We build handling equipment for small and mid-sized warehouses, and our customers want shelves brought to the picker.
We need a low, battery-driven carrier that finds its way by QR codes on the floor, drives under a shelf, lifts it and carries it.

1. Payload 500 kg, with its centre up to 1.0 m above the floor as carried and 50 mm off the middle.
2. Existing shelves, up to 1 m square, stay as they are. Their underside is 325 to 335 mm above the floor, and their corner legs stand 850 mm clear both ways. Leave 15 mm of headroom going in, and carry the feet at least 25 mm clear.
3. Each shelf has four locating holes underneath, 26 mm wide and 15 mm deep, on a 334 mm square, and a QR code at its centre.
4. Lift in 4 s, and hold the load with the power off.
5. The shelf must keep its heading while the carrier turns. Either one makes a quarter turn in 3 s.
6. Travel at 1 m/s, and turn within a 1,150 mm circle.
7. Dusty indoor concrete, with steps and dips of 3 mm and ramps of 5°. It must start, stop and stand on a ramp fully laden.
8. Stop within 10 mm of a code.
9. Run for 8 hours at a mean of 200 W, then recharge in 3 hours at our 48 V, 16 A dock. The dock has two upward-sprung blades, 6 mm wide and 28 mm apart. Their tops stand 33 mm above the floor when free and 29 mm when pressed.
10. Stop for people ahead and behind, to ISO 3691-4.
11. Under 200 kg, and liftable by a workshop hoist.
12. 300 a year. We are a sheet-metal and machining shop, with no press tools or injection moulds over 200 mm. Two fitters and one hoist assemble it.

**Design reasoning**

**What the shelf and the floor ask**

The load faces stand at 295 mm and rise 70 mm to 365. Locating cones reach 307, which leaves 18 mm under the lowest shelf. The highest shelf is lifted by 365 − 335 = 30 mm.

I plan on a 160 kg carrier, so 660 kg in all.

- Level floor, 1 m/s²: 660 N, plus 2% rolling resistance, 129 N: 789 N.
- 5° ramp: 660 × 9.81 × sin 5° = 564 N, plus rolling: 693 N.
- Stopping down that ramp at 1 m/s²: 660 + 564 − 129 = 1,095 N.
- Front casters over a 3 mm step from rest, with an estimated 2,330 N on them: 2,330 × tan 22.3° = 956 N.
- Lift: 500 kg plus about 60 kg of moving structure: 5.5 kN.
- Turning a 1 m square shelf: 500 × (1² + 1²)/12 = 83 kg m². A quarter turn in 3 s takes 0.7 rad/s², so 58 N m.

**A layout around a clear centre**

The carrier must see the floor's code below it and the shelf's code above it. Both cameras go on the centre line, so lift and turntable are built around them.

| Choice | Alternative | Why it loses |
|---|---|---|
| Two driven wheels at mid-length | Steered wheel at the nose, fixed axle 305 mm aft | The nose sweeps at least 455 + 305 = 760 mm about that axle: a circle over 1,520 mm |
| Wheel and rear caster on a sprung rocker | Wheels fixed to the frame | A tyre hangs over a 3 mm dip |
| | Wheels pressed down by springs alone | At a friction of 0.6 each needs 658 N; an empty carrier weighs 1,570 N, so its four casters would share only 254 N |
| Four geared screws | Scissor lift, arms 10° from flat | 5.5 kN / tan 10° = 31 kN of push |
| | One central screw | Blocks the upward camera |
| Rolled sheet skin | Moulded body | Needs a mould about 900 mm long |

**Keeping the tyres down and the nose down**

Each rocker pivots 175 mm behind the axle and 130 mm above the floor. Its drive wheel therefore gains grip as the load grows. A spring 240 mm ahead of the pivot adds a preload: 30 mm of compression at 6.93 N/mm gives 208 N, or 50 N m. I estimate 1,090 N at each laden tyre, to be weighed. Level acceleration then asks a friction of 789/2,180 = 0.36, and the ramp 0.32. Stopping down the ramp asks 1,095/2,180 = 0.50, and more as weight shifts to the front casters.

At the ramp's foot the frame pitches most in reverse, when the front casters' wheels swing out to 292 mm ahead of the axle: atan(292 × tan 5° / 467) = 3.1°. The rocker's buffers allow 3.5°.

The frame's rear support is the pivot, so a high load can lift the front casters. Counting the payload alone, 50 mm aft and 1.0 m up: 500 × 9.81 × 0.125 = 613 N m, less 100 N m for the two springs, over 500 × 0.87 gives 1.18 m/s². The drivers ramp the wheels at 1 m/s² at most. A 5° ramp takes 9.81 × sin 5° = 0.86 of the 1.18, so laden starts uphill must stay under 0.3 m/s². Stopping nose first downhill is as close: with the payload 50 mm forward, it alone would tip over the front casters at 9.81 × 0.198 / 1.0 = 1.94 m/s², and stop and slope together ask 1.86. Laden on a ramp, the drivers therefore keep to 0.3 m/s, start at 0.1 m/s² and stop at 0.3, emergency stops included. That asks 0.96 of the 1.18 uphill, 1.16 of the 1.94 downhill and a friction of 633/2,180 = 0.29 before a high load's forward shift lightens the tyres, so grip must be tested with the payload high and 50 mm forward. It also makes ramps slow.

With the lift up, the computer sets these limits in the drivers from a code 1 m before each ramp, and drops them at a code 1 m past it. The speed comes down first, still at 1 m/s²: slowing to 0.3 m/s takes (1.0² − 0.3²)/2 = 0.46 m, and the front casters reach 0.29 m ahead. Only then are the gentler start and stop set, since an emergency stop from 1.0 m/s at 0.3 m/s² would take 3.3 s. Before each laden start or speeding up, its IMU checks the slope as well, in case a code was missed. An emergency stop from 0.3 m/s takes 1.0 s, and the relay cuts the torque after 1.1 s.

**Wheel drives**

A 400 W servo of 1.27 N m drives each wheel through 25:1, for 29 N m rated after gearbox losses, and 70 peak. On an 80 mm radius the pair gives 725 N continuously and 1,750 N at peak. 3,000 rpm gives 1.0 m/s. The brakes hold 2 × 1.5 × 25 / 0.08 = 938 N.

A hollow axle runs in two 6005 bearings, so the gearbox carries torque only. From the weight alone, the outer bearing sees 1,090 × 56/33.5 = 1,820 N.

**Lift and turntable**

Four Tr24 × 5 screws stand on a 176 mm radius. A central 128-tooth gear keeps their 48-tooth gears in step. A 750 W servo of 2.39 N m drives them at 10:1. At 28% overall efficiency that lifts 2.39 × 10 × 2π/0.005 × 0.28 = 8.4 kN, at 24 mm/s. The thread's slope is 5/(π × 21.5) = 0.07, below a greased thread's usual friction of about 0.1, and the motor has a brake as well. Two 25 mm posts in linear bushings take side loads.

A slewing bearing on a hollow spindle carries the disc. An 18-tooth pinion drives its 184-tooth gear from a 16:1 gearbox, 164:1 in all. That gives 185 N m against the 58 asked. The well and its camera don't turn, so no slip ring is needed.

**Making 300 a year**

| Pieces | Material | Process and what it asks |
|---|---|---|
| Base plate, rails, walls, beam | S235 | Laser cut and welded; the lift's six seats are milled afterwards, so weld distortion doesn't tilt the screws |
| Rockers, platform | 6061 | Milled plate; related bores in one set-up |
| Wheel hubs, tyres | 6061, polyurethane | Turned; tyre moulded into grooves and knurl |
| Lift screws, nuts | C45, phosphor bronze | Turned |
| Lift gears, pinions | 42CrMo4 | Hobbed, induction hardened |
| Turntable gear | C45 | Laser blank, hobbed |
| Spindle | S355 | Turned hollow bar |
| Turntable disc | 6061 | Laser blank, routed |
| Shell, bands, skirt | 5052 | Laser cut and rolled |
| Cover, well and slot liners | ABS | Vacuum formed; drafted walls |
| Dust sleeves | PA6 | Small injection mould, 1° draft |
| Button pockets, charging shoe | PA12 | Nylon powder printing |

**Power, eyes and cables**

Two 48 V, 20 Ah modules hold 1,920 Wh; 8 hours use 1,600. Motors, gearboxes, bearings, casters, drivers, scanner, cameras and safety relay are bought. Funnels guide the dock's blades onto two contacts in the nose.

The scanner looks through a slot in the nose. Behind, a foam bumper does the work, so reversing is held to 0.1 m/s. A 1 m shelf reaches 500 mm back and the bumper only 480, so the safety relay bars reversing while the lift is up. It reads both lift switches, whose signals pass over the I/O board's tracks. The lower switch loses its flag after 8 mm, and the lowest shelf is touched only at 30. At full height both have lost it, so one stuck switch can't free the way back. A wheel may then run backward only in a turn, while the other runs forward as far. The safety relay watches wheel speed without the computer.

The four cables to the lift run in a chain of R75, 8.3 diameters of the thickest. The 48 V leads to the drivers start in the right side duct; most signals run in the left.

**Assembly and service**

Weld, mill and coat the frame. Fit screw bases and loose guide feet, then slide in the rockers with their wheel drives from the sides. Lower the platform onto the screws, and tighten the guide feet from below once the bushings have lined up the posts. Slewing bearing, well, electrics, skin, batteries, disc and cover follow. Four eyes in the rails take the hoist once the cover is off.

**Check against the brief**

| Need | Verdict |
|---|---|
| 1 Payload | Met on the level by calculation: 1.18 m/s² before the nose lifts, 1.0 allowed; tipping on ramps to be tested |
| 2 Shelf fit | Met on the level: 18 mm headroom, 30 mm foot clearance, 720 mm wide over the trim screws. Missed at a ramp's foot: the leading feet of a 1 m shelf, carried square, keep 30 − 252 × tan 5° = 8 mm. Keeping 25 takes 17 mm more stroke; the guide posts would then meet the disc, the screws would rise 17 mm out of their nuts, and the lift would take 79/24 + 1.0 = 4.3 s, over the 4 s asked. All three have to be worked out, unless the buyer accepts 8 mm there |
| 3 Locating holes | Met for position: a 4 mm tip in a 26 mm hole catches 11 mm. At 10 mm off, 1 mm is left for heading error, 0.24° at a radius of 236 mm: to be tested, as is reading the shelf's code. Depth met: 12 mm cones in 15 mm holes |
| 4 Lift | 62 mm take 2.6 s, and the last 8 mm, crept on to the buffer at 8 mm/s, 1.0 s: 3.6 s in all, to be tested. Holding met by the motor's brake: 5,500 × 0.005/(2π × 10) = 0.44 N m of its 3.2; self-locking to be tested |
| 5 Turning | Met: carrier about 2.2 s at 48°/s, a tenth under its safety limit; the shelf's drive has three times the torque |
| 6 Speed, circle | Met on the level: 1.0 m/s with nothing spare, 0.3 on laden ramps, which the buyer has yet to be asked about; 1,020 mm over the bumper |
| 7 Floor | Driving force met, 1,750 N at peak against 956 + 129 = 1,085 over a step; standing brakes met, 938 N against 564; grip over that step on dusty concrete, 1,085/2,180 = 0.50, laden uphill starts, and grip when stopping downhill, to be tested |
| 8 Stopping | To be tested; the charging funnels catch just 10 mm |
| 9 Energy | 8 h met with 17% left, until the modules age below 83% of their capacity; blades met by contacts 28 mm apart and 29 mm up; 40 Ah / 16 A = 2.5 h, end of charge to be tested |
| 10 Safety | Behind, the bumper leads when unladen, and the relay bars reversing when laden. Missed: the bumper spans 586 of the 716 mm width and the standard asks for all of it, so its wings must reach further round the corners; scanner, bumper and relay to be tested |
| 11 Mass | Met on a 160 kg estimate; to be weighed. Hoisting met: two eyes alone see 785/(2 × 8 × 8) = 6 N/mm² of S235's 235 |
| 12 Making | Tools met: no injection mould over 200 mm; the fitters' time is to be tested |

Some weak spots stay open. At the ramp's foot the nose clears by only 22 − 207 × tan 5° = 4 mm. A 3 mm dip under the front casters takes 3 × 630/423 = 4.5, so front band and charging shoe need a higher lower edge. A high load standing aft uses up the tipping margin if the carrier brakes while reversing down a ramp, so laden ramps are taken nose first. The ramp limits rest on the computer, not on the safety relay: if it misses a ramp's code, a stop downhill asks 1.86 of the 1.94, and a carrier still speeding up as it meets a climb asks 1.86 of the 1.18, which lifts the nose. Before release, these limits need a slope sensor on the safety relay, which isn't in the model yet. Changing a battery means taking off cover, disc and front strap.

The model that follows doesn't yet have the longer bumper wings or the higher lower edge at the nose, nor the 17 mm more stroke, which waits for the buyer's answer.

design.py (build123d, millimetres) builds the pieces and their assembly, and ends with product, the parts list, where each made piece names the folder of its shop programs. Its other words: bodies: what moves as one, the first standing still; joins: how the copies of a body hold; joints: a tree, each at 0 in the pose drawn; stops: copies that meet at the end of a range; loops: pins that close a linkage; couples: gears, screws, belts and cables; rolls: how it runs on the floor; springs: their two ends; cables: drawn only; order: each copy with the way it comes from, and how far; show: about six seconds of the product at work; along: threaded on before the wire is fixed; carries: the load of its use; yearly: how many are made in a year; spec: the ratings, loads, sizes and flows of such a product; drives: what moves each axis; tools: tool points with their payload. Part 1 of 4:

FILE: design.py
"""QR code navigation lifting AGV, 500 kg. The nose points to -y; the robot's left is +x."""
import functools
import math

from build123d import *


# ---------------------------------------------------------------- sizes: envelope and skin
LENGTH, WIDTH, HEIGHT, STROKE, PAYLOAD = 910, 716, 295, 70, 500
TRIM_T, SKIN, CORNER_R = 3, 3, 240
SIDE_X, END_Y = WIDTH / 2 - TRIM_T, LENGTH / 2
CORNER_X, CORNER_Y = SIDE_X - CORNER_R, END_Y - CORNER_R
SKIN_R = CORNER_R - SKIN / 2  # places on the skin are lengths along its middle, from the nose toward +x
QUARTER = math.pi / 2 * SKIN_R
SIDE_S = CORNER_X + QUARTER + CORNER_Y
BAND_Z, BAND_TOP, SHELL_Z, SHELL_TOP, CREST_TOP = 22, 69.5, 70, 216, 241
CREST = [(210, SHELL_TOP, 15), (249, CREST_TOP, 15), (308, CREST_TOP, 250), (423, SHELL_TOP, 40)]  # length, height, blend radius
SLOT_HALF, SLOT_TOP, SLOT_R, SLOT_BACK = 250, 122, 8, -415
LINER_HALF, LINER_Z, LINER_WALL, DRAFT = 258, (58, 138), 2.1, 3
LINER_STEP = (200, 127.5)  # from here outward its flange is cut down, to pass under the button pocket
SCAN_WINDOW, SCAN_WINDOW_TOP = 84, 129
STRIP_HALF, STRIP_Z, STRIP_H, BOND, STRIP_PLAY = 213, 150, 14, 0.15, 0.6
POCKET_S, POCKET_Z, POCKET_W, POCKET_H, POCKET_R, POCKET_DEPTH, POCKET_WALL = CORNER_X + QUARTER / 2, 154, 138, 52, 10, 26, 3.5
BUTTON_PITCH, BUTTON_HOLE = 45, 22.3  # IEC 60947-5-1 panel hole
NOTCH_W, NOTCH_TOP = 58, 34
ARCH_Z, ARCH_R, TRIM_IN, TRIM_OUT, TRIM_SCREW_R, TRIM_FOOT_Z, CLINCH_D = 80, 62, 60, 88, 74, 32, 5.4
TRIM_SCREWS = [(s * y, z) for y, z in ((TRIM_SCREW_R, TRIM_FOOT_Z), (TRIM_SCREW_R / math.sqrt(2), ARCH_Z + TRIM_SCREW_R / math.sqrt(2))) for s in (-1, 1)]
LUG_W, LUG_D, LUG_HOLE, BAND_LUG_H, SHELL_LUG_H, LUG_SIDE_Y, LUG_END_X, LUG_TURN = 30, 20, 11, 22, 50, 120, 90, 10
COVER_Z, COVER_EDGE, COVER_TOP, COVER_INSET, COVER_FLAT, COVER_WALL, COVER_BORE = 208, 277, 288, 5, 20, 3.9, 650
COVER_BLEND, COVER_CHAMFER, COVER_HOLE_D, COVER_HOLES = 8, 3, 16, [(x * 194, y * 357) for y in (-1, 1) for x in (-1, 1)]
POST_AF, POST_TOP, BOSS_D, BOSS_FLOOR = 16, 262, 28, 6
# The tail's bumper stands proud of band, shell and cover. It switches after 3 and gives 12 more; a stop from 0.1 m/s takes 8 of them.
BUMPER_T, BUMPER_Z, BUMPER_TOP, WING_TOP, BUMPER_R = 25, 35, 205, 122, 8
BUMPER_TURN, WING_TURN, WING_BEVEL = 26, 47, 57  # degrees round the corner: its low wings pass under the rear button pocket, and run out into the skin
BUMPER_SCREWS, BUMPER_LEAD, BUMPER_LEAD_HOLE = [(side * s, z) for s, z in ((60, 100), (60, 190), (260, 100)) for side in (1, -1)], (-200, 156), 12

# ---------------------------------------------------------------- sizes: frame
BASE_Z, PLATE_T, WALL_T, SHEET_T, BASE_INSET = 25, 8, 6, 3, 6
FLOOR = BASE_Z + PLATE_T
SEAT_DEPTH, GUIDE_SEAT_D, GUIDE_FLOAT = 2, 62, 7  # the lift's six seats are milled into the welded frame; the lead-in is on the piece that stands in each
SEAT_Z = FLOOR - SEAT_DEPTH
RAIL_X, RAIL_TOP, RAIL_FRONT, RAIL_REAR, RAIL_ARCH = 168, 173, -396, 436, (-46, 50)
RAIL_WAIST, RAIL_WAIST_END = 165, 185  # beside the seats the rails are low enough for the cutter's holder to pass over them
RAIL_OUT, RAIL_MID = RAIL_X + PLATE_T, RAIL_X + PLATE_T / 2
EYE_R, EYE_D = 16, 16
EYES = [(-300, 228), (302, 208)]  # for the hoist's shackles, under the cover
WALL_Y, WALL_TOP = (-168, 72), 126
BEAM_Y, BEAM_T, BEAM_TOP, BEAM_SILL, BEAM_TOE = 199, 12, 105, (104, 60), (312, 66)
CASTER_X, FRONT_CASTER_Y, REAR_CASTER_X, REAR_CASTER_Y = 250, -270, 254, 305
CASTER_H, CASTER_T, CASTER_R, CASTER_TRAIL, CASTER_PLATE, CASTER_PITCH, CASTER_HOLE = 105, 4, 40, 22, 84, 64, 140
BRIDGE_LEG, BRIDGE_R, DECK = 75, 12, CASTER_H + PLATE_T
BRIDGE_W = CASTER_X + CASTER_PLATE / 2 - RAIL_OUT

# ---------------------------------------------------------------- sizes: wheel drives; z runs outward along the axle from the gearbox's flange
WHEEL_R, WHEEL_W, HUB_D, HUB_Z, RIM_HOLES, RIM_HOLE_D, RIM_PCD, CAP_D = 80, 45, 144, 48, 12, 8, 124, 104
RIM_GROOVES, RIM_GROOVE_D = [(8, 14), (31, 37)], 138  # the tyre is moulded into them, and onto the knurl between them
# Each drive wheel shares a rocker with a rear caster. A preloaded spring on the rocker's nose presses the wheel down over the whole swing, so it keeps its grip on a warped floor.
# The frame's rear support is the pivot, so this lies far aft and high, to keep the front casters down under a high load.
DRIVE_X, HOUSING_D, HOUSING_FLANGE, HOUSING_L, ROCKER_T = 253, 58, 15, 61, 30
ROCKER_MID, ROCKER_FACE = HOUSING_FLANGE + ROCKER_T / 2, HOUSING_FLANGE + ROCKER_T
ROCKER_X = DRIVE_X + ROCKER_MID
PIVOT_Y, PIVOT_Z, ROCKER_SWING = 175, 130, 3.5  # degrees each way: a 5 degree ramp asks 3.1, and at the stops the tail is 5 off the floor
STOP_Y, STOP_D, STOP_H, STOP_HOLE, STOP_RING_T = -105, 10, 65, 22, 8  # a post through the rocker's nose, with a buffer at each end
SPRING_Y, SPRING_Z, SPRING_SEAT_D = -65, 72, 27  # the spring stands in a shallow seat in the rocker's nose
SPRING_D, SPRING_WIRE, SPRING_COILS, SPRING_FREE, SPRING_L = 26, 3.2, 13, 104, 74
SPRING_POST_D, SPRING_SLOT, SPRING_CAP_D, SPRING_CAP_T, SPRING_SPIGOT = 10, (24, 13), 28, 5, 5  # a post through a slot in the nose holds the spring's cap down
SPRING_BORE, SPRING_TOP = SPRING_D - 2 * SPRING_WIRE, SPRING_Z + SPRING_L
TAIL_T, TAIL_BOLT_Y = 10, (228, 250)
TAIL_Z = CASTER_H + TAIL_T
PIN_D, BUSH_D, FORK_W, FORK_L, FORK_GAP, FORK_FLOOR, FORK_H = 16, 20, 58, 40, 34.4, 60, PIVOT_Z - FLOOR + 16
FORK_BOLTS = [(x * 21, y * 13) for x in (-1, 1) for y in (-1, 1)]
BEARING_Z, SEAL_Z, FLANGE_Z, HUB_PCD, CAP_PCD = (8.5, 42), 54, 63, 48, 92
SERVO_PCD, SERVO_PILOT, SERVO_SHAFT, GEARBOX_L = 70, 50, 14, 80  # 60 mm servo flange
WHEEL_RATIO = 25

# ---------------------------------------------------------------- sizes: lift
LIFT_M, CENTRAL_TEETH, SCREW_TEETH, LIFT_PINION_TEETH, LIFT_RATIO, BACKLASH = 2, 128, 48, 24, 5, 0.15
SCREW_R, LIFT_PINION_Y = LIFT_M * (CENTRAL_TEETH + SCREW_TEETH) / 2, LIFT_M * (CENTRAL_TEETH + LIFT_PINION_TEETH) / 2
THREAD_D, LEAD, THREAD_PLAY, CREST_GAP = 24, 5, 0.2, 0.25  # Tr24x5, ISO 2904
TUBE_D, TUBE_BORE, TUBE_PCD, NUT_Z, NUT_BODY, NUT_FLANGE, SCREW_Z = 60, 36, 48, 120, 30, 10, 50
PILOT_PLAY = 0.04  # of each screw base in its seat, and of each nut in its base
NIPPLE_Z, DUST_BORE, DUST_WALL, DUST_FLOOR, DUST_H, DUST_DRAFT, DUST_PCD = 55, 61, 2, 2.5, 102, 1, 52
VENT_D, VENT_Z = 4, NUT_Z - 8  # just under the nut: lets out the air and the spare grease that the sinking screw displaces
PLATFORM_Z, PLATFORM_T = 180, 20
PLATFORM_TOP = PLATFORM_Z + PLATFORM_T
GEAR_Z, GEAR_H, GEAR_SEAT, GEAR_BORE = PLATFORM_TOP + 0.1, 26, 16, 16
KEY_Z, KEY_L = GEAR_Z + 7.5, 12
WASHER_D, WASHER_T = 36, 6
GUIDE_D, GUIDE_PCD, BUSHING_L, BUFFER_T = 25, 51, 59, 4  # LMK25UU
SPINDLE_Z, SPINDLE_D, SPINDLE_BORE, SPINDLE_PCD = PLATFORM_TOP - 2, 180, 156, 168
CENTRAL_Z, CENTRAL_BEARING_D, CENTRAL_BEARING_W = 203, 225, 22  # 61836
LIFT_PILOT, LIFT_PCD, LIFT_SHAFT, LIFT_AXIS, LIFT_ADAPTER, BIG_SERVO_PCD = 50, 70, 20, 75, 75, 90  # 80 mm servo flange
SWITCH_Y, SWITCH_TIP, SWITCH_SLOT, FLAG_X, FLAG_Z, FLAG_W, CREEP = -68, 155, 8, 153, 78, 30, 8
SWITCH_Z = (FLAG_Z + CREEP, FLAG_Z + STROKE - CREEP)  # the flag's lower edge passes each switch, and the drive creeps on to the buffer at 8 mm/s
FLAG_BOLTS = [(FLAG_X - x, SWITCH_Y) for x in (16, 29)]

# ---------------------------------------------------------------- sizes: turntable
TURN_POSE = -11
PLATE_T_PIN, DISC_T, DISC_D, DISC_BORE, REBATE_D, REBATE_DEPTH = 4, 12, 640, 254, 280, 5
DISC_TOP = HEIGHT - PLATE_T_PIN
DISC_Z = DISC_TOP - DISC_T
DISC_PCD, DISC_HOLE_D, DISC_HOLE_DEPTH, HOLE_START, RING_PCD, RING_T = 434, 17, 7, 45, 267, 3
CONE_R, CONE_D, CONE_H, CONE_SHANK, PAD_SCREW_X, PAD_SCREW_Y, PAD_R, PAD_TIP_R = 236, 20, 12, 10, 291, 50, 22, 14
WELL_D, WELL_TOP, WELL_RIM, WELL_SLOPE, WELL_WALL, WELL_PCD, WELL_SLEEVE, LENS_HOLE = 172, 287, 250, 15, 2.8, 96, 6, 51
TURN_M, TURN_TEETH, TURN_PINION_TEETH, TURN_RATIO, TURN_GEAR_T, TURN_ANGLE = 2.5, 184, 18, 16, 15, 31.5
TURN_GEAR_Z, TURN_GEAR_BORE, TURN_RECESS = DISC_Z - TURN_GEAR_T, 216, 2
TURN_R = TURN_M * (TURN_TEETH + TURN_PINION_TEETH) / 2
EAR_X, EAR_Y = TURN_R * math.cos(math.radians(TURN_ANGLE)), TURN_R * math.sin(math.radians(TURN_ANGLE))
SLEW_D, SLEW_H, SLEW_IN_PCD, SLEW_OUT_PCD, SLEW_BOLTS = 255, 24, 196, 240, 8
SLEW_Z = TURN_GEAR_Z - SLEW_H
STOOL_Z, STOOL_TOP, STOOL_SIZE, STOOL_GAP, STOOL_BOLTS, STOOL_SINK = 242, 259.5, (68, 104, 10), 62, (40, 86), 6
STOOL_DOWEL, DISC_DOWEL, DOWEL_PLAY, DISC_DOWEL_R, DISC_DOWEL_DEPTH = 6, 8, 0.03, (190, -160), 7  # on unlike radii: the disc goes on one way only
TURN_HUB_H, TURN_FACE, PINION_SEAT = 15.8, 15, 25.015  # an m5 seat for the 6005 bearing
HOME_R, HOME_ANGLE, HOME_TIP = 150, HOLE_START + 120, TURN_GEAR_Z - 10
SKIRT_T, SKIRT_LAP, SKIRT_Z = 2, 8, DISC_Z - STROKE  # it stays inside the cover over the whole stroke, so no gap opens under the disc

# ---------------------------------------------------------------- sizes: electrics
# Two modules of 960 Wh in 5.5 l each. They are charged in place; once cover, disc and front strap are off, the front one lifts out and the rear one slides after it.
BATTERY, BATTERY_Y, BATTERY_Z, BATTERY_LIP = (322, 102, 168), -279, FLOOR + SHEET_T, 22
MODULE_Y = [BATTERY_Y + s * BATTERY[1] / 2 for s in (-1, 1)]
STRAP_Y, STRAP_W, STRAP_T, FOAM_X, FOAM_L, FOAM_T, FOAM_Z = (-365, -199), 30, 5, 100, 60, 7, 80  # the foam is 10 thick when free
BATTERY_TOP = BATTERY_Z + BATTERY[2]
STRAP_Z = BATTERY_TOP + FOAM_T
DRIVER, DRIVER_Y, DRIVER_Z = (218, 116, 40), 325, 98
DRIVER_BOLTS = [(x * 104, y * 38) for x in (-1, 1) for y in (-1, 1)]
TRAY_T, TRAY_RAIL_Y, TRAY_POST, DECK_SCREWS = 6, (254, 326), (218, 392), [(192, FRONT_CASTER_Y + s * 45) for s in (-1, 1)]
TRAY_TOP, DECK_TOP = RAIL_TOP + TRAY_T, DECK + TRAY_T
FUSE_AT, MAIN_AT, CHARGE_AT, RESISTOR_AT = (-228, -285), (-290, -235), (-290, -305), (-234, -212)
RELAY_AT, CONVERTER_AT, SOUNDER_AT = (256, -246), (229, -148), (215, 71)
SAFETY_TRAY_REAR, CONTROL_TRAY_FRONT = -100, 246
COMPUTER_AT, BOARD_AT = (116, 379), (248, 310)
FUSE_BOLTS, CONTACTOR_BOLTS, CONVERTER_BOLTS, SOUNDER_BOLTS = [(0, -50), (0, 50)], [(0, -29), (0, 29)], [(-43, 0), (43, 0)], [(-26, 0), (26, 0)]
COMPUTER_BOLTS, RELAY_BOLTS, RESISTOR_BOLTS = [(x * 61, y * 36) for x in (-1, 1) for y in (-1, 1)], [(0, -53), (0, 53)], [(-31, 0), (31, 0)]
BOARD, BOARD_R, BOARD_T, STANDOFF_D, STANDOFF_L = (80, 110), 3, 1.6, 4.2, 12
BOARD_BOLTS = [(x * 35, y * 50) for x in (-1, 1) for y in (-1, 1)]
BOARD_PLUGS = {"power": (-13, -48), "can": (-34, 36), "relay": (-34, 18), "sounder": (-34, 0), "charge": (-34, -18), "down": (-34, -36), "up": (13, -48),
               "home": (34, -36), "start": (34, -18), "reset": (34, 0), "strip": (34, 18)}
CAMERA_BOLTS = [(x * 24, y * 24) for x in (-1, 1) for y in (-1, 1)]
CAMERA_Z, CAMERA_W, CAMERA_LEG, CAMERA_FOOT, CAMERA_BOLT_Y = 88, 66, 42, 68, 58
SCANNER, SCANNER_Z, SCANNER_BACK, SCANNER_BOLTS, SCANNER_FOOT = (60, 60, 86), 48, -389, [(-22, 66), (22, 66)], [(-56, -403), (56, -403)]  # TiM-S case: it scans 62.5 above its foot
SCANNER_Y, SCANNER_PLUGS = SCANNER_BACK - SCANNER[1] / 2, [(19, 10), (-3, 10)]
SCANNER_W, SCANNER_BRIDGE, BATTERY_TRAY_W, BATTERY_VENT = 130, (94, 19), 2 * RAIL_X - 8, (220, 150, 20)
SHOE_FRONT, SHOE_REAR, SHOE_TOP, CONTACT_X, CONTACT_Y, CONTACT_Z, CONTACT = 1 - END_Y, -404, 40, 14, -414, 29, (10, 30, 6)
FUNNEL_W, FUNNEL_L, CONTACT_RAMP = 26, 18, 30  # the mouths catch a blade 10 to either side
SHOE_BOLTS = [(-38, -428), (38, -428)]
TERMINAL_SLEEVE, TERMINAL_T, TERMINAL_L, TERMINAL_TURNS = 8, 1.2, 15, (150, 180)  # the screw clamps lug, sleeve and contact, metal on metal
DUCT_AT, DUCT, DUCT_BOLTS, DUCT_H, DUCT_PITCH, SPACER_STUD = (290, 31), (50, 426), [(18, -204), (18, 204)], 28, 40, 6
CROSS_DUCT, CROSS_DUCT_BOLTS = (40, 320), [(-150, 0), (150, 0)]  # it lies on the rear strap
CLIP_RISE, NOSE_CLIPS, MAINS_CLIPS, RISER_CLIPS, ENCODER_CLIPS, TIE_STUD = 8, (187, 203), (258, 276), (57, 72, 87), (205, 222), 6
# The four cables that ride the lift lie side by side in a cable chain, tied at both its ends. It bends to R75 at most, 8.3 diameters of the thickest.
CHAIN_X, CHAIN_Y, CHAIN_PITCH, CHAIN_W, CHAIN_H, CHAIN_WALL, CHAIN_PIN, CHAIN_LIMIT = -68, 300, 30, 40, 16, 2, 5, 23
CHAIN_BENDS = [0, 14, *[CHAIN_LIMIT] * 6, 22, 6, 0]  # at each pin from the fixed end, with the lift down
CHAIN_LANES = {name: CHAIN_X + x for name, x in {"turn": -11, "home": -3.5, "camera": 1.5, "lift": 10.5}.items()}
CHAIN_END_BOLTS, CHAIN_BRACKET_BOLTS = [(-14, -8), (-14, 8)], [(CHAIN_X + x, 156) for x in (-9, 9)]
PAIR_X = CHAIN_X - 0.7  # the camera's and the home switch's leads share their ties
PLATFORM_TIES, EAR_TIE, BRACKET_TIE, BEAM_TIE_X = [(PAIR_X, 75), (PAIR_X, 135)], (-196, 203), (2, 266), 92
BASE_TIES = [(0, 247), (24, 234.5), (85, -86)]

PITCH = {3: 0.5, 4: 0.7, 5: 0.8, 6: 1.0, 8: 1.25}
CLEAR = {3: 3.4, 4: 4.5, 5: 5.5, 6: 6.6, 8: 9}
LEAD_IN = 0.5
EDGE_BREAK = 0.3  # on the cut edges of skin, disc and base plate, which hands and cables meet; small pieces are tumbled
CSK = {3: 6.72, 4: 8.96, 6: 13.44}  # ISO 10642 heads


# ---------------------------------------------------------------- patterns
def polar(r, angle):
    return r * math.cos(math.radians(angle)), r * math.sin(math.radians(angle))


def circle(pcd, count, start=0.0):
    return [polar(pcd / 2, start + 360 * k / count) for k in range(count)]


def about(centres, pattern):
    return [(cx + x, cy + y) for cx, cy in centres for x, y in pattern]


def grid(dx, dy):
    return [(x * dx / 2, y * dy / 2) for x in (-1, 1) for y in (-1, 1)]


SCREWS = circle(2 * SCREW_R, 4, 45)
GUIDES = [(EAR_X, EAR_Y), (-EAR_X, -EAR_Y)]
TURN_AT, LIFT_AT, HOME_AT = (-EAR_X, EAR_Y), (0, LIFT_PINION_Y), polar(HOME_R, HOME_ANGLE)
TUBE_BOLTS, SERVO_BOLTS = circle(TUBE_PCD, 4, 45), circle(SERVO_PCD, 4, 45)
SIDES = (1, -1)  # left, right
both = lambda points: [(s * x, y) for s in SIDES for x, y in points]
CASTERS, CASTER_BOLTS = both([(CASTER_X, FRONT_CASTER_Y), (REAR_CASTER_X, REAR_CASTER_Y)]), grid(CASTER_PITCH, CASTER_PITCH)
FORKS, STOPS, SPRINGS = both([(ROCKER_X, PIVOT_Y)]), both([(ROCKER_X, STOP_Y)]), both([(ROCKER_X, SPRING_Y)])
CORNER_LUG = about([(CORNER_X, CORNER_Y)], [polar(math.sqrt((CORNER_R - SKIN) ** 2 - LUG_W ** 2 / 4) - LUG_HOLE, LUG_TURN)])[0]
LUGS = [(s * x, e * y, 90 + s * (e * turn - 90)) for e in (-1, 1) for x, y, turn in ((SIDE_X - SKIN - LUG_HOLE, LUG_SIDE_Y, 0), (*CORNER_LUG, LUG_TURN)) for s in SIDES]  # x, y, way out
NOSE_LUGS, TAIL_LUGS = [[(s * LUG_END_X, e * (END_Y - SKIN - LUG_HOLE), e * 90) for s in SIDES] for e in (-1, 1)]  # those at the nose hold the front band alone
LUGS += TAIL_LUGS  # these take a push on the bumper into the frame
BASE_CSK, SCREW_BASE_BOLTS, GUIDE_FOOT_BOLTS = about(FORKS, FORK_BOLTS) + COVER_HOLES + SPRINGS, about(SCREWS, TUBE_BOLTS), about(GUIDES, TUBE_BOLTS) + GUIDES
DUCT_POSTS = both(about([DUCT_AT], DUCT_BOLTS))
CAMERA_FEET = [(0, -CAMERA_BOLT_Y), (0, CAMERA_BOLT_Y)]
BASE_M5, BASE_M6 = SCANNER_FOOT + SHOE_BOLTS + CAMERA_FEET + DUCT_POSTS + [TRAY_POST], [lug[:2] for lug in LUGS + NOSE_LUGS] + STOPS
CHAIN_TURNS = [sum(CHAIN_BENDS[:k + 1]) for k in range(len(CHAIN_BENDS))]
CHAIN_RUN, CHAIN_GAP = [sum(polar(CHAIN_PITCH, turn)[k] for turn in CHAIN_TURNS[:-1]) for k in (0, 1)]
CHAIN_FOOT = (PLATFORM_TOP - FLOOR - CHAIN_GAP) / 2  # from an end's pins to the face that it is screwed to
CHAIN_FEET = [[(CHAIN_X + x, end + y) for y, x in CHAIN_END_BOLTS] for end in (CHAIN_Y, CHAIN_Y + CHAIN_RUN)]
SOUNDER_TAPS = about([SOUNDER_AT], SOUNDER_BOLTS)
BASE_TAPS = {3: CHAIN_FEET[0], 4: SOUNDER_TAPS + BASE_TIES, 5: BASE_M5, 6: BASE_M6}
PADS = [0, 90, 180, 270]
PAD_SCREWS = [(PAD_SCREW_X, -PAD_SCREW_Y), (PAD_SCREW_X, PAD_SCREW_Y)]
DISC_PAD_SCREWS = [tuple(Vector(p).rotate(Axis.Z, a))[:2] for a in PADS for p in PAD_SCREWS]
HOME_FLAG, DISC_DOWELS = polar(HOME_R, HOME_ANGLE), [polar(r, HOLE_START) for r in DISC_DOWEL_R]
TRAY_SCREWS = [(RAIL_MID, y) for y in TRAY_RAIL_Y]
POWER_TAPS = about([FUSE_AT], FUSE_BOLTS) + about([MAIN_AT, CHARGE_AT], CONTACTOR_BOLTS) + about([RESISTOR_AT], RESISTOR_BOLTS)
SAFETY_TAPS = about([RELAY_AT], RELAY_BOLTS) + about([CONVERTER_AT], CONVERTER_BOLTS)
CONTROL_TAPS = about([COMPUTER_AT], COMPUTER_BOLTS)


# ---------------------------------------------------------------- features
LOW = (Align.CENTER, Align.CENTER, Align.MIN)


def rod(d, z0, z1, points=((0, 0),), mode=Mode.ADD):
    with Locations(*[(x, y, min(z0, z1)) for x, y in points]):
        Cylinder(d / 2, abs(z1 - z0), align=LOW, mode=mode)


def bore(d, z0, z1, points=((0, 0),)):
    rod(d, z0, z1, points, Mode.SUBTRACT)


def block(xs, ys, zs, mode=Mode.ADD):
    with Locations((min(xs), min(ys), min(zs))):
        Box(abs(xs[1] - xs[0]), abs(ys[1] - ys[0]), abs(zs[1] - zs[0]), align=Align.MIN, mode=mode)


def blind_tap(d, z0, z1, points=((0, 0),)):
    """A thread from z0 to z1, with three pitches of tap drill behind it."""
    bore(d, z0, z1, points)
    bore(d - PITCH[d], z1, z1 + math.copysign(3 * PITCH[d], z1 - z0), points)


def countersink(d, z, points, way=-1):
    depth = (CSK[d] - CLEAR[d]) / 2
    with Locations(*[Location((x, y, z), (0 if way > 0 else 180, 0, 0)) for x, y in points]):
        Cone(CSK[d] / 2, CLEAR[d] / 2, depth, align=LOW, mode=Mode.SUBTRACT)


def lead_in(d, z, points=((0, 0),), way=-1, size=LEAD_IN):
    """A chamfer at the mouth z of a bore that runs along way."""
    with Locations(*[Location((x, y, z), (0 if way > 0 else 180, 0, 0)) for x, y in points]):
        Cone(d / 2 + size, d / 2, size, align=LOW, mode=Mode.SUBTRACT)


def rounded(w, h, r, at=(0, 0), plane=Plane.XY):
    with BuildSketch(plane, mode=Mode.PRIVATE) as s:
        with Locations(at):
            RectangleRounded(w, h, r)
    return s.sketch


def blended(corners):
    """A polygon's lines and arcs; a corner is (x, y) or (x, y, radius)."""
    ends = []
    for a, b, c in zip(corners[-1:] + corners[:-1], corners, corners[1:] + corners[:1]):
        p, r = Vector(b[:2]), b[2] if len(b) > 2 else 0
        u, v = (Vector(a[:2]) - p).normalized(), (Vector(c[:2]) - p).normalized()
        half = math.acos(max(-1, min(1, u.dot(v)))) / 2
        ends.append((p + u * r / math.tan(half), p + (u + v).normalized() * (r / math.sin(half) - r), p + v * r / math.tan(half)) if r else (p, None, p))
    edges = []
    for (start, middle, end), following in zip(ends, ends[1:] + ends[:1]):
        edges += [Edge.make_three_point_arc(start, middle, end)] if middle is not None else []
        edges += [Edge.make_line(end, following[0])] if (following[0] - end).length > 1e-6 else []
    return edges


def outline(corners, plane=Plane.XY):
    turning = sum(a[0] * b[1] - a[1] * b[0] for a, b in zip(corners, corners[1:] + corners[:1]))
    return plane * Face(Wire(blended(corners if turning > 0 else corners[::-1])))


def contour(steps, inside=False):
    """Radii and heights of a turned contour, from steps (diameter, z) or, at a chamfer, (diameter, z, size)."""
    points = []
    for k, (d, z, *c) in enumerate(steps):
        if not c:
            points.append((d / 2, z))
            continue
        face = (d / 2 + (1 if inside else -1), z)
        for r1, z1 in ((steps[k - 1][0] / 2, steps[k - 1][1]) if k else face, (steps[k + 1][0] / 2, steps[k + 1][1]) if k + 1 < len(steps) else face):
            reach = math.hypot(r1 - d / 2, z1 - z)
            points.append((d / 2 + (r1 - d / 2) * c[0] / reach, z + (z1 - z) * c[0] / reach))
    return points


def half_section(outside, inside=None):
    core = contour(inside, True) if inside else [(0, outside[0][1]), (0, outside[-1][1])]
    return outline(contour(outside) + core[::-1], Plane.XZ)


def folded(middle, t, r=None):
    """The section of sheet that is bent at right angles along a middle line of (x, z); the inner radius is t unless given."""
    points, r = [Vector(p) for p in middle], r or t
    ways = [(b - a).normalized() for a, b in zip(points, points[1:])]
    sides = []
    for side in (1, -1):
        out = [Vector(-w.Y, w.X) * side * t / 2 for w in ways]
        bends = [(*tuple(p + a + b)[:2], r if u.cross(v).Z * side > 0 else r + t) for p, a, b, u, v in zip(points[1:], out, out[1:], ways, ways[1:])]
        sides.append([tuple(points[0] + out[0])[:2], *bends, tuple(points[-1] + out[-1])[:2]])
    return outline(sides[0] + sides[1][::-1], Plane.XZ)


def hat(foot, leg, height, t):
    """The middle line of a top-hat bracket whose upper face is at height."""
    return [(-foot, t / 2), (-leg, t / 2), (-leg, height - t / 2), (leg, height - t / 2), (leg, t / 2), (foot, t / 2)]


def teeth(module, count, z):
    """Involute spur teeth, 20 degrees, the first on +x."""
    # Each hobbed flank is drawn as one arc, and its root without the hob's radius
    pitch_r = module * count / 2
    base_r, tip_r, root_r = pitch_r * math.cos(math.radians(20)), pitch_r + module, pitch_r - 1.25 * module
    involute = lambda r: math.sqrt(r * r / base_r ** 2 - 1) - math.acos(base_r / r)
    half = lambda r: math.degrees((math.pi * module / 2 - BACKLASH) / 2 / pitch_r + involute(pitch_r) - involute(max(r, base_r)))
    start_r = max(base_r, root_r)
    radii, edges = (start_r, (start_r + tip_r) / 2, tip_r), []
    for k in range(count):
        a = 360 * k / count
        at = lambda r, side, turn=0: Vector(*polar(r, a + turn + side * half(r)), z)
        edges += [Edge.make_three_point_arc(*[at(r, -1) for r in radii]), Edge.make_three_point_arc(at(tip_r, -1), at(tip_r, 0), at(tip_r, 1)),
                  Edge.make_three_point_arc(*[at(r, 1) for r in radii[::-1]]), Edge.make_line(at(root_r, 1), at(root_r, -1, 360 / count))]
        edges += [Edge.make_line(at(root_r, side), at(start_r, side)) for side in (-1, 1) if start_r > root_r]
    return Face(Wire(edges))


def meshed(turn, driver_teeth, toward, driven_teeth):
    """The turn at which a gear meshes with one that stands at turn, and sees it in the direction toward."""
    return (toward + 180 + (180 - (turn - toward) * driver_teeth) / driven_teeth) % (360 / driven_teeth)


def groove_width(r, nut=False):
    return LEAD / 2 + THREAD_PLAY / 2 + 2 * (r - (THREAD_D - LEAD / 2) / 2) * math.tan(math.radians(15)) * (-1 if nut else 1)


def thread_grooves(r0, r1, first, turns, nut=False):
    """Turns of the 30 degree groove of the trapezoidal thread, between two radii."""
    width = lambda r: groove_width(r, nut)
    section = Face(Wire.make_polygon([(r0, 0, -width(r0) / 2), (r1, 0, -width(r1) / 2), (r1, 0, width(r1) / 2), (r0, 0, width(r0) / 2)]))
    turn = Solid.sweep(section, Wire([Edge.make_helix(LEAD, LEAD, (r0 + r1) / 2)]), is_frenet=True)
    return [Pos(0, 0, first + k * LEAD) * turn for k in range(turns)]


def keyway(width, reach, z0, z1):
    block((0, reach), (-width / 2, width / 2), (z0, z1), Mode.SUBTRACT)


def plan(inset, z=0.0):
    return rounded(2 * (SIDE_X - inset), 2 * (END_Y - inset), CORNER_R - inset, plane=Plane.XY.offset(z))


def on_skin(s, z, out=0.0):
    """A plane on the middle of the skin, at length s from the nose and height z: x along the skin, y up, normal outward."""
    turn = min(max(abs(s) - CORNER_X, 0), QUARTER) / SKIN_R
    side = math.copysign(1, s)
    normal = Vector(side * math.sin(turn), -math.cos(turn), 0)
    centre = Vector(side * min(abs(s), CORNER_X), max(abs(s) - CORNER_X - QUARTER, 0) - CORNER_Y, z)
    return Plane(centre + normal * (SKIN_R + out), x_dir=(-normal.Y, normal.X, 0), z_dir=normal)


def skin_window(half, z0, z1, r):
    """The room of a round-cornered window across the nose, with its ends square to the skin."""
    with BuildPart(mode=Mode.PRIVATE) as p:
        reach = on_skin(half - 20, 0).origin.X
        block((-reach, reach), (-END_Y - 10, -END_Y + 50), (z0, z1))
        for s in (-1, 1):
            extrude(outline([(-s * 40, z0), (0, z0, r), (0, z1, r), (-s * 40, z1)], on_skin(s * half, 0)), 12, both=True)
    return p.part


def arch(r, plane=Plane.YZ):
    return outline([(-r, 0), (r, 0), (r, ARCH_Z + r, r), (-r, ARCH_Z + r, r)], plane)


# ================================================================ frame
BASE_WINDOWS = [(*BATTERY_VENT, (0, BATTERY_Y)), (130, 140, 20, (30, 340)), (130, 80, 20, (0, -115)), (130, 70, 20, (0, 125)), (62, 62, 12, TURN_AT), (62, 62, 12, (EAR_X, -EAR_Y)),
                *[(82, 80, 12, (s * 231, 0)) for s in SIDES]]
CAMERA_HOLE, WHEEL_NOTCH, CASTER_SWAY, CASTER_MOUTH = 70, 79, 5, 90


def caster_bay(side):
    """Room for a rear caster, which sways with its rocker; it is open to the plate's rim."""
    with BuildSketch(mode=Mode.PRIVATE) as s:
        with Locations((side * REAR_CASTER_X, REAR_CASTER_Y - CASTER_SWAY / 2)):
            SlotCenterToCenter(CASTER_SWAY, CASTER_HOLE, rotation=90)
        with Locations(Location((side * REAR_CASTER_X, REAR_CASTER_Y), math.degrees(math.atan2(REAR_CASTER_Y - CORNER_Y, side * (REAR_CASTER_X - CORNER_X))))):
            Rectangle(CASTER_HOLE, CASTER_MOUTH, align=(Align.MIN, Align.CENTER))
    return s.sketch


def base_blank():
    with BuildSketch(mode=Mode.PRIVATE) as blank:
        add(plan(BASE_INSET))
        for s in SIDES:
            add(caster_bay(s), mode=Mode.SUBTRACT)
        for window in BASE_WINDOWS + [(100, 2 * WHEEL_NOTCH, 8, (s * (DRIVE_X + ROCKER_FACE + 48), 0)) for s in SIDES] + [(NOTCH_W, 100, 2, (0, SHOE_REAR - 49))]:
            add(rounded(*window), mode=Mode.SUBTRACT)
        with Locations(*CASTERS[::2]):
            Circle(CASTER_HOLE / 2, mode=Mode.SUBTRACT)
        Circle(CAMERA_HOLE / 2, mode=Mode.SUBTRACT)
    return blank.face()


def make_base_plate():
    with BuildPart() as p:
        extrude(base_blank(), PLATE_T)
        chamfer(p.faces().filter_by(Plane.XY).edges(), EDGE_BREAK)
        bore(TUBE_D, PLATE_T - SEAT_DEPTH, PLATE_T, SCREWS)
        bore(GUIDE_SEAT_D, PLATE_T - SEAT_DEPTH, PLATE_T, GUIDES)
        for d, points in ((CLEAR[6], BASE_CSK + SCREW_BASE_BOLTS), (GUIDE_FLOAT, GUIDE_FOOT_BOLTS), *BASE_TAPS.items()):
            bore(d, 0, PLATE_T, points)
        countersink(6, 0, BASE_CSK, way=1)
        for d, points in BASE_TAPS.items():
            lead_in(d, 0, points, way=1, size=EDGE_BREAK)
    return p.part


RAIL_DRIVER, SWITCH_HOLE = about([(DRIVER_Y, DRIVER_Z)], DRIVER_BOLTS), 12.5
RAIL_EDGE_TAPS = [(y, STRAP_Z) for y in STRAP_Y] + [(y, RAIL_TOP) for y in TRAY_RAIL_Y]
eye = lambda y, z, foot_behind, foot_ahead: [(y + EYE_R, foot_behind), (y + EYE_R, z + EYE_R, EYE_R), (y - EYE_R, z + EYE_R, EYE_R), (y - EYE_R, foot_ahead)]
step = lambda y0, y1, foot, z, r: [(y0, foot), (y0, z, r), (y1, z, r), (y1, foot)]
RAIL_SHAPE = [*step(*RAIL_ARCH, FLOOR, WALL_TOP, 10), *step(BEAM_Y, BEAM_Y + BEAM_T, FLOOR, BEAM_TOP, 0), (RAIL_REAR, FLOOR), (RAIL_REAR, RAIL_TOP, 8), *eye(*EYES[1], RAIL_TOP, RAIL_TOP),
              (RAIL_WAIST_END + 20, RAIL_TOP, 10), (RAIL_WAIST_END, RAIL_WAIST, 10), *step(STRAP_Y[1] + STRAP_W / 2 + 2, STRAP_Y[1] - STRAP_W / 2 - 2, RAIL_WAIST, STRAP_Z, 2),
              *eye(*EYES[0], RAIL_WAIST, STRAP_Z), (RAIL_FRONT, STRAP_Z), (RAIL_FRONT, FLOOR)]


def make_rail():  # x along the robot, y is the height above the floor
    with BuildPart() as p:
        extrude(outline(RAIL_SHAPE), PLATE_T)
        for window in ((70, 90, 8, (-118, 88)), (70, 70, 16, (132, 95)), (90, 36, 16, (-262, 132)), (140, 36, 16, (DRIVER_Y, 132))):
            extrude(rounded(*window), PLATE_T, mode=Mode.SUBTRACT)
        with BuildSketch():
            with Locations(*[(SWITCH_Y, z) for z in SWITCH_Z]):
                SlotCenterToCenter(SWITCH_SLOT, SWITCH_HOLE, rotation=90)
        extrude(amount=PLATE_T, mode=Mode.SUBTRACT)
        bore(EYE_D, 0, PLATE_T, EYES)
        bore(4, 0, PLATE_T, RAIL_DRIVER)
        for x, y in RAIL_EDGE_TAPS:
            with Locations(Plane((x, y, PLATE_T / 2), x_dir=(1, 0, 0), z_dir=(0, 1, 0))):
                blind_tap(4, 0, -10)
    return p.part


BEAM_TIES = both([(BEAM_TIE_X, BEAM_SILL[1])])


def make_cross_beam():  # takes the rockers' pivot loads into the rails, and dips under the lift's gearbox
    half = [(BEAM_TOE[0], FLOOR), (*BEAM_TOE, 6), (RAIL_OUT + 10, BEAM_TOP, 10), (RAIL_X - 10, BEAM_TOP, 10), (*BEAM_SILL, 12)]
    with BuildPart() as p:
        extrude(outline(half + [(-x, *rest) for x, *rest in half[::-1]]), BEAM_T)
        for x, y in BEAM_TIES:
            with Locations(Plane((x, y, BEAM_T / 2), x_dir=(1, 0, 0), z_dir=(0, 1, 0))):
                blind_tap(4, 0, -8)
    return p.part


def make_cross_wall():
    with BuildPart() as p:
        extrude(outline([(-RAIL_X, FLOOR), (RAIL_X, FLOOR), (RAIL_X, WALL_TOP), (-RAIL_X, WALL_TOP)]), WALL_T)
        for s in SIDES:
            extrude(rounded(50, 46, 12, (s * 62, 83)), WALL_T, mode=Mode.SUBTRACT)
    return p.part


BRIDGE_LINE = [(-BRIDGE_LEG, 0), *hat(0, BRIDGE_LEG, DECK - FLOOR, PLATE_T)[2:4], (BRIDGE_LEG, 0)]
BRIDGE_TAPS = [(y - FRONT_CASTER_Y, x - CASTER_X) for x, y in DECK_SCREWS]


def make_caster_bridge():  # about the swivel axis, +y outboard
    with BuildPart() as p:
        extrude(Pos(0, RAIL_OUT - CASTER_X) * folded(BRIDGE_LINE, PLATE_T, BRIDGE_R), BRIDGE_W, dir=(0, 1, 0))
        bore(8, 0, DECK, CASTER_BOLTS)
        bore(5, 0, DECK, BRIDGE_TAPS)
    return p.part


# ================================================================ wheel drive
def landing(y, z, swing):
    """The point at y of a face of the rocker that lies flat at height z when the rocker has swung so far."""
    return y, PIVOT_Z + (z - PIVOT_Z) / math.cos(math.radians(swing)) - (y - PIVOT_Y) * math.tan(math.radians(swing))


STOP_RING_Z = (FLOOR, FLOOR + STOP_H - STOP_RING_T)
sole, brow = lambda y: landing(y, STOP_RING_Z[0] + STOP_RING_T, ROCKER_SWING), lambda y: landing(y, STOP_RING_Z[1], -ROCKER_SWING)
ROCKER_SHAPE = [(*sole(STOP_Y - 22), 4), (*sole(-76), 12), (-40, 47, 12), (34, 47, 12), (PIVOT_Y - 30, 108, 30), (PIVOT_Y + 28, 108, 9), (PIVOT_Y + 36, TAIL_Z, 9), (REAR_CASTER_Y + 5, TAIL_Z, 2),
                (REAR_CASTER_Y + 5, 128, 4), (256, 146, 30), (PIVOT_Y, 154, 60), (-36, 114, 14), (*brow(SPRING_Y + 22), 9), (*brow(STOP_Y - 22), 4)]
ROCKER_AXLE, ROCKER_PIVOT, TAIL_TAP = [(0, WHEEL_R)], [(PIVOT_Y, PIVOT_Z)], 18
SPRING_SEAT = Plane((SPRING_Y, SPRING_Z, ROCKER_T / 2), x_dir=(1, 0, 0), z_dir=(0, 1, 0))
TAIL_BOLTS = [(ROCKER_X - REAR_CASTER_X, y - REAR_CASTER_Y) for y in TAIL_BOLT_Y]
PILOT_DEPTH, WHEEL_BEARING_D, SEAL_D, BEARING_W = 3.2, 47, 40, 12
HOUSING = ([(84, 0, 0.5), (84, HOUSING_FLANGE, 0.5), (HOUSING_D - 0.04, HOUSING_FLANGE), (HOUSING_D - 0.04, HOUSING_L, 1)],
           [(SERVO_PILOT, 0, 0.5), (SERVO_PILOT, PILOT_DEPTH), (WHEEL_BEARING_D, PILOT_DEPTH, 0.5), (WHEEL_BEARING_D, SEAL_Z), (SEAL_D, SEAL_Z), (SEAL_D, HOUSING_L, 0.5)])


def make_rocker():  # x along the robot, y is the height above the floor; alike on both faces, so one piece serves both sides
    with BuildPart() as p:
        extrude(outline(ROCKER_SHAPE), ROCKER_T)
        bore(CLEAR[5], 0, ROCKER_T, about(ROCKER_AXLE, SERVO_BOLTS))
        for d, centre in ((HOUSING_D, ROCKER_AXLE), (BUSH_D, ROCKER_PIVOT)):
            bore(d, 0, ROCKER_T, centre)
            lead_in(d, 0, centre, way=1)
            lead_in(d, ROCKER_T, centre)
        with Locations(Plane((0, TAIL_Z, ROCKER_T / 2), x_dir=(1, 0, 0), z_dir=(0, 1, 0))):
            blind_tap(8, 0, TAIL_TAP, [(y, 0) for y in TAIL_BOLT_Y])
            bore(STOP_HOLE, 0, -TAIL_Z, [(STOP_Y, 0)])
        with Locations(SPRING_SEAT):
            bore(SPRING_SEAT_D, 0, SPRING_L)
        with BuildSketch(SPRING_SEAT):
            SlotOverall(*SPRING_SLOT)
        extrude(amount=-SPRING_Z, mode=Mode.SUBTRACT)
    return p.part


def make_rocker_plate():  # carries a rear caster, about its swivel axis; turned over for the right side
    front, rear = TAIL_BOLTS[0][1] - 11, CASTER_PLATE / 2
    with BuildPart() as p:
        extrude(rounded(CASTER_PLATE, rear - front, 9, (0, (front + rear) / 2)), TAIL_T)
        bore(8, 0, TAIL_T, CASTER_BOLTS)
        bore(CLEAR[8], 0, TAIL_T, TAIL_BOLTS)
    return p.part


def make_bearing_housing():
    with BuildPart() as p:
        revolve(half_section(*HOUSING), Axis.Z)
        bore(CLEAR[5], 0, HOUSING_FLANGE, SERVO_BOLTS)
    return p.part


def make_pivot_fork():
    with BuildPart() as p:
        extrude(outline([(-FORK_L / 2, 0), (FORK_L / 2, 0), (FORK_L / 2, FORK_H), (-FORK_L / 2, FORK_H)], Plane.YZ), FORK_W / 2, both=True)
        block((-FORK_GAP / 2, FORK_GAP / 2), (-FORK_L, FORK_L), (FORK_FLOOR, FORK_H), Mode.SUBTRACT)
        blind_tap(6, 0, 14, FORK_BOLTS)
        with Locations(Plane.YZ):
            bore(PIN_D, -FORK_W, FORK_W, [(0, PIVOT_Z - FLOOR)])
            lead_in(PIN_D, FORK_W / 2, [(0, PIVOT_Z - FLOOR)])
    return p.part


PIN_GROOVE = (3, 4.35)  # DIN 6799 size 12
PIN_GRIP = PIN_GROOVE[1] + FORK_W + 0.3
PIVOT_PIN = [(PIN_D - 0.04, 0, 0.8), (PIN_D - 0.04, PIN_GROOVE[0]), (12, PIN_GROOVE[0]), (12, PIN_GROOVE[1]), (PIN_D - 0.04, PIN_GROOVE[1]), (PIN_D - 0.04, PIN_GRIP), (21, PIN_GRIP), (21, PIN_GRIP + 4, 0.8)]
SPRING_POST_H, SPRING_POST_TAPS = SPRING_TOP - SPRING_SPIGOT - FLOOR, (14, 22)  # foot and head; the cap's screw catches while the spring is still free, and draws it down
SPRING_POST = [(SPRING_POST_D, 0, LEAD_IN), (SPRING_POST_D, SPRING_POST_H, LEAD_IN)]
SPRING_CAP = ([(SPRING_BORE - 0.6, -SPRING_SPIGOT, 1), (SPRING_BORE - 0.6, 0), (SPRING_CAP_D, 0), (SPRING_CAP_D, SPRING_CAP_T)], [(CLEAR[6], -SPRING_SPIGOT), (CLEAR[6], SPRING_CAP_T)])
CLIP_Z = BEARING_Z[0] - 1.3  # DIN 471 size 25
FLANGE_TOP = FLANGE_Z + 10

AXLE = ([(25, 3.6, 0.5), (25, CLIP_Z), (23.9, CLIP_Z), (23.9, BEARING_Z[0]), (25, BEARING_Z[0]), (25, SEAL_Z), (30, SEAL_Z, 0.5), (30, FLANGE_Z), (60, FLANGE_Z, 0.5), (60, FLANGE_TOP, 0.5), (35.96, FLANGE_TOP), (35.96, FLANGE_TOP + 6, 1)],
        [(SERVO_SHAFT, 3.6, 0.5), (SERVO_SHAFT, 36), (19, 36), (19, FLANGE_TOP + 6, 0.5)])
SPACER_L, RETAINER_L, RING_PLAY = BEARING_Z[1] - BEARING_Z[0] - BEARING_W, 5.4, 0.05
INNER_SPACER = ([(31, 0), (31, SPACER_L)], [(25.2, 0), (25.2, SPACER_L)])
OUTER_SPACER, BEARING_RETAINER = [([(46.8, 0), (46.8, length)], [(41, 0), (41, length)]) for length in (SPACER_L - RING_PLAY, RETAINER_L)]
HUB_WEB, HUB_STEP = (FLANGE_TOP - HUB_Z, FLANGE_TOP - HUB_Z + 8), WHEEL_W - 5
HUB_RIM = [(HUB_D, 0), *[step for a, b in RIM_GROOVES for step in ((HUB_D, a), (RIM_GROOVE_D, a), (RIM_GROOVE_D, b), (HUB_D, b))], (HUB_D, WHEEL_W)]
HUB = (HUB_RIM, [(100, 0, 1), (100, HUB_WEB[0]), (36, HUB_WEB[0], 1), (36, HUB_WEB[1]), (80, HUB_WEB[1]), (80, HUB_STEP), (CAP_D, HUB_STEP), (CAP_D, WHEEL_W, 1)])
TYRE = ([(2 * WHEEL_R, 0, 2), (2 * WHEEL_R, WHEEL_W, 2)], HUB_RIM)
HUB_BOLTS, CAP_BOLTS, RIM = circle(HUB_PCD, 6, 30), circle(CAP_PCD, 3, 90), circle(RIM_PCD, RIM_HOLES, 6)


def turned(outside, inside=None):
    with BuildPart() as p:
        revolve(half_section(outside, inside), Axis.Z)
    return p.part


def make_pivot_pin():
    return turned(PIVOT_PIN)


def make_rocker_spring():  # at its fitted length, ends closed and ground
    return turned([(SPRING_D, 0), (SPRING_D, SPRING_L)], [(SPRING_BORE, 0), (SPRING_BORE, SPRING_L)])


def make_spring_post():
    with BuildPart() as p:
        revolve(half_section(SPRING_POST), Axis.Z)
        blind_tap(6, 0, SPRING_POST_TAPS[0])
        blind_tap(6, SPRING_POST_H, SPRING_POST_H - SPRING_POST_TAPS[1])
    return p.part


def make_spring_cap():  # its spigot centres the spring, and seats on the post
    return turned(*SPRING_CAP)


def make_axle():
    with BuildPart() as p:
        revolve(half_section(*AXLE), Axis.Z)
        keyway(5, 9.3, 0, 40)  # DIN 6885
        bore(6, FLANGE_Z, FLANGE_TOP, HUB_BOLTS)
    return p.part


def make_inner_spacer():
    return turned(*INNER_SPACER)


def make_outer_spacer():
    return turned(*OUTER_SPACER)


def make_bearing_retainer():  # the gearbox's pilot holds the outer rings through it
    return turned(*BEARING_RETAINER)


def make_wheel_hub():
    with BuildPart() as p:
        revolve(half_section(*HUB), Axis.Z)
        bore(RIM_HOLE_D, 0, WHEEL_W, RIM)
        bore(CLEAR[6], 0, WHEEL_W, HUB_BOLTS)
        blind_tap(4, HUB_STEP, HUB_STEP - 9, CAP_BOLTS)
    return p.part


def make_tyre():
    return turned(*TYRE)


def make_hub_cap():
    with BuildPart() as p:
        rod(CAP_D - 1, 0, 3)
        bore(CLEAR[4], 0, 3, CAP_BOLTS)
    return p.part


def make_end_washer():
    with BuildPart() as p:
        rod(WASHER_D, 0, WASHER_T)
        bore(CLEAR[6], 0, WASHER_T)
    return p.part


# ================================================================ lift
TUBE_H, NUT_H = NUT_Z + NUT_BODY - SEAT_Z, NUT_BODY + NUT_FLANGE
SCREW_BASE = ([(TUBE_D - PILOT_PLAY, 0, 0.5), (TUBE_D - PILOT_PLAY, TUBE_H, 0.5)], [(TUBE_BORE, 0, 0.5), (TUBE_BORE, TUBE_H, 0.5)])
LIFT_NUT = ([(TUBE_BORE - PILOT_PLAY, 0, 1), (TUBE_BORE - PILOT_PLAY, NUT_BODY), (TUBE_D - 1, NUT_BODY, 0.5), (TUBE_D - 1, NUT_H, 0.5)], [(THREAD_D - LEAD, 0, 2.8), (THREAD_D - LEAD, NUT_H, 2.8)])
COLLAR_TOP, JOURNAL_TOP = PLATFORM_Z - 10 - SCREW_Z, GEAR_Z - SCREW_Z
COLLAR_Z, RELIEF_Z, SCREW_TOP = COLLAR_TOP - 6, COLLAR_TOP - 15, JOURNAL_TOP + GEAR_SEAT - 0.5
THREAD_CHAMFER, RELIEF_D = 3, 18  # both ends of the thread are chamfered to below its root, so that the ridge runs out with no thin fin
LIFT_SCREW = [(THREAD_D, 0, THREAD_CHAMFER), (THREAD_D, RELIEF_Z - THREAD_CHAMFER), (RELIEF_D, RELIEF_Z), (RELIEF_D, COLLAR_Z), (34, COLLAR_Z, 0.5), (34, COLLAR_TOP, 0.5), (20, COLLAR_TOP), (20, JOURNAL_TOP, 0.4), (GEAR_BORE - 0.03, JOURNAL_TOP), (GEAR_BORE - 0.03, SCREW_TOP, 0.5)]
tip_d = lambda module, count: module * (count + 2)
SCREW_GEAR = ([(26, 0), (26, 4), (tip_d(LIFT_M, SCREW_TEETH), 4), (tip_d(LIFT_M, SCREW_TEETH), GEAR_H)], [(GEAR_BORE, 0, 0.5), (GEAR_BORE, GEAR_SEAT), (76, GEAR_SEAT), (76, GEAR_H, 0.5)])
LIFT_PINION = ([(tip_d(LIFT_M, LIFT_PINION_TEETH), 0), (tip_d(LIFT_M, LIFT_PINION_TEETH), GEAR_H)], [(LIFT_SHAFT, 0, 0.5), (LIFT_SHAFT, GEAR_H, 0.5)])
CENTRAL_H = CENTRAL_BEARING_W + 2
CENTRAL_GEAR = ([(tip_d(LIFT_M, CENTRAL_TEETH), 0), (tip_d(LIFT_M, CENTRAL_TEETH), CENTRAL_H)], [(CENTRAL_BEARING_D - 0.04, 0, 1), (CENTRAL_BEARING_D - 0.04, CENTRAL_BEARING_W), (217, CENTRAL_BEARING_W), (217, CENTRAL_H)])
SPINDLE_SEAT, SPINDLE_TOP = CENTRAL_Z + CENTRAL_BEARING_W - SPINDLE_Z, SLEW_Z - SPINDLE_Z
SPINDLE = ([(SPINDLE_D, 0, 1), (SPINDLE_D, SPINDLE_SEAT), (187, SPINDLE_SEAT), (187, SPINDLE_TOP - 10), (212, SPINDLE_TOP - 10, 0.5), (212, SPINDLE_TOP, 0.5), (SPINDLE_D - 0.04, SPINDLE_TOP), (SPINDLE_D - 0.04, SPINDLE_TOP + 3, 0.5)],
           [(SPINDLE_BORE, 0, 0.5), (SPINDLE_BORE, SPINDLE_TOP + 3, 0.5)])
SPINDLE_BOLTS, SLEW_IN, SLEW_OUT = circle(SPINDLE_PCD, 6), circle(SLEW_IN_PCD, SLEW_BOLTS, 22.5), circle(SLEW_OUT_PCD, SLEW_BOLTS)
FOOT_H, POST_H = PLATFORM_Z - BUSHING_L - BUFFER_T - SEAT_Z, PLATFORM_Z + STROKE + BUFFER_T - SEAT_Z
GUIDE_FOOT = ([(TUBE_D - 1, 0, 0.5), (TUBE_D - 1, 24, 0.5), (40, 24), (40, FOOT_H, 0.5)], [(GUIDE_D + 0.03, 0, 0.5), (GUIDE_D + 0.03, FOOT_H, 0.5)])
GUIDE_POST = [(GUIDE_D, 0, 1), (GUIDE_D, POST_H, 1)]


def make_screw_base():  # its bore is the screw's grease well, filled through a nipple on +x and vented above it
    with BuildPart() as p:
        revolve(half_section(*SCREW_BASE), Axis.Z)
        blind_tap(6, 0, 16, TUBE_BOLTS)
        blind_tap(6, TUBE_H, TUBE_H - 14, TUBE_BOLTS)
        with Locations(Plane.YZ):
            bore(6, 0, TUBE_D, [(0, NIPPLE_Z - SEAT_Z)])
            bore(VENT_D, 0, TUBE_D, [(0, VENT_Z - SEAT_Z)])
    return p.part


DUST_BOLTS = circle(DUST_PCD, 2)


def make_dust_sleeve():  # hangs under the platform, and covers thread and thrust bearing over the whole stroke
    flare = 2 * DUST_H * math.tan(math.radians(DUST_DRAFT))
    with BuildPart() as p:
        revolve(half_section([(DUST_BORE + 2 * DUST_WALL, 0, 1), (DUST_BORE + 2 * DUST_WALL + flare, DUST_H)],
                             [(35.4, 0), (35.4, DUST_FLOOR), (DUST_BORE, DUST_FLOOR, 0.5), (DUST_BORE + flare, DUST_H)]), Axis.Z)
        bore(CLEAR[4], 0, DUST_FLOOR, DUST_BOLTS)
    return p.part


def make_lift_nut():
    with BuildPart() as p:
        revolve(half_section(*LIFT_NUT), Axis.Z)
        for groove in thread_grooves((THREAD_D - LEAD) / 2 - 0.5, THREAD_D / 2 + CREST_GAP, -LEAD / 2, NUT_H // LEAD + 1, nut=True):
            add(groove, mode=Mode.SUBTRACT)
        bore(CLEAR[6], NUT_BODY, NUT_H, TUBE_BOLTS)
    return p.part


def make_lift_screw():
    with BuildPart() as p:
        revolve(half_section(LIFT_SCREW), Axis.Z)
        for groove in thread_grooves((THREAD_D - LEAD) / 2 - CREST_GAP, THREAD_D / 2 + 0.5, -LEAD, RELIEF_Z // LEAD + 2):
            add(groove, mode=Mode.SUBTRACT)
        blind_tap(6, SCREW_TOP, SCREW_TOP - 14)
        with BuildSketch(Plane.YZ.offset(GEAR_BORE / 2 - 3)):  # DIN 6885 seat
            with Locations((0, KEY_Z - SCREW_Z)):
                SlotOverall(KEY_L, 5, rotation=90)
        extrude(amount=4, mode=Mode.SUBTRACT)
    return p.part


def make_screw_gear():
    with BuildPart() as p:
        extrude(teeth(LIFT_M, SCREW_TEETH, 4), GEAR_H - 4, dir=(0, 0, 1))
        rod(SCREW_GEAR[0][0][0], 0, 4)
        revolve(outline([(0, 0), *contour(SCREW_GEAR[1], True), (0, GEAR_H)], Plane.XZ), Axis.Z, mode=Mode.SUBTRACT)
        keyway(5, GEAR_BORE / 2 + 2.3, 0, GEAR_H)
    return p.part


def make_lift_pinion():
    with BuildPart() as p:
        extrude(teeth(LIFT_M, LIFT_PINION_TEETH, 0), GEAR_H, dir=(0, 0, 1))
        revolve(outline([(0, 0), *contour(LIFT_PINION[1], True), (0, GEAR_H)], Plane.XZ), Axis.Z, mode=Mode.SUBTRACT)
        keyway(6, LIFT_SHAFT / 2 + 2.8, 0, GEAR_H)
    return p.part
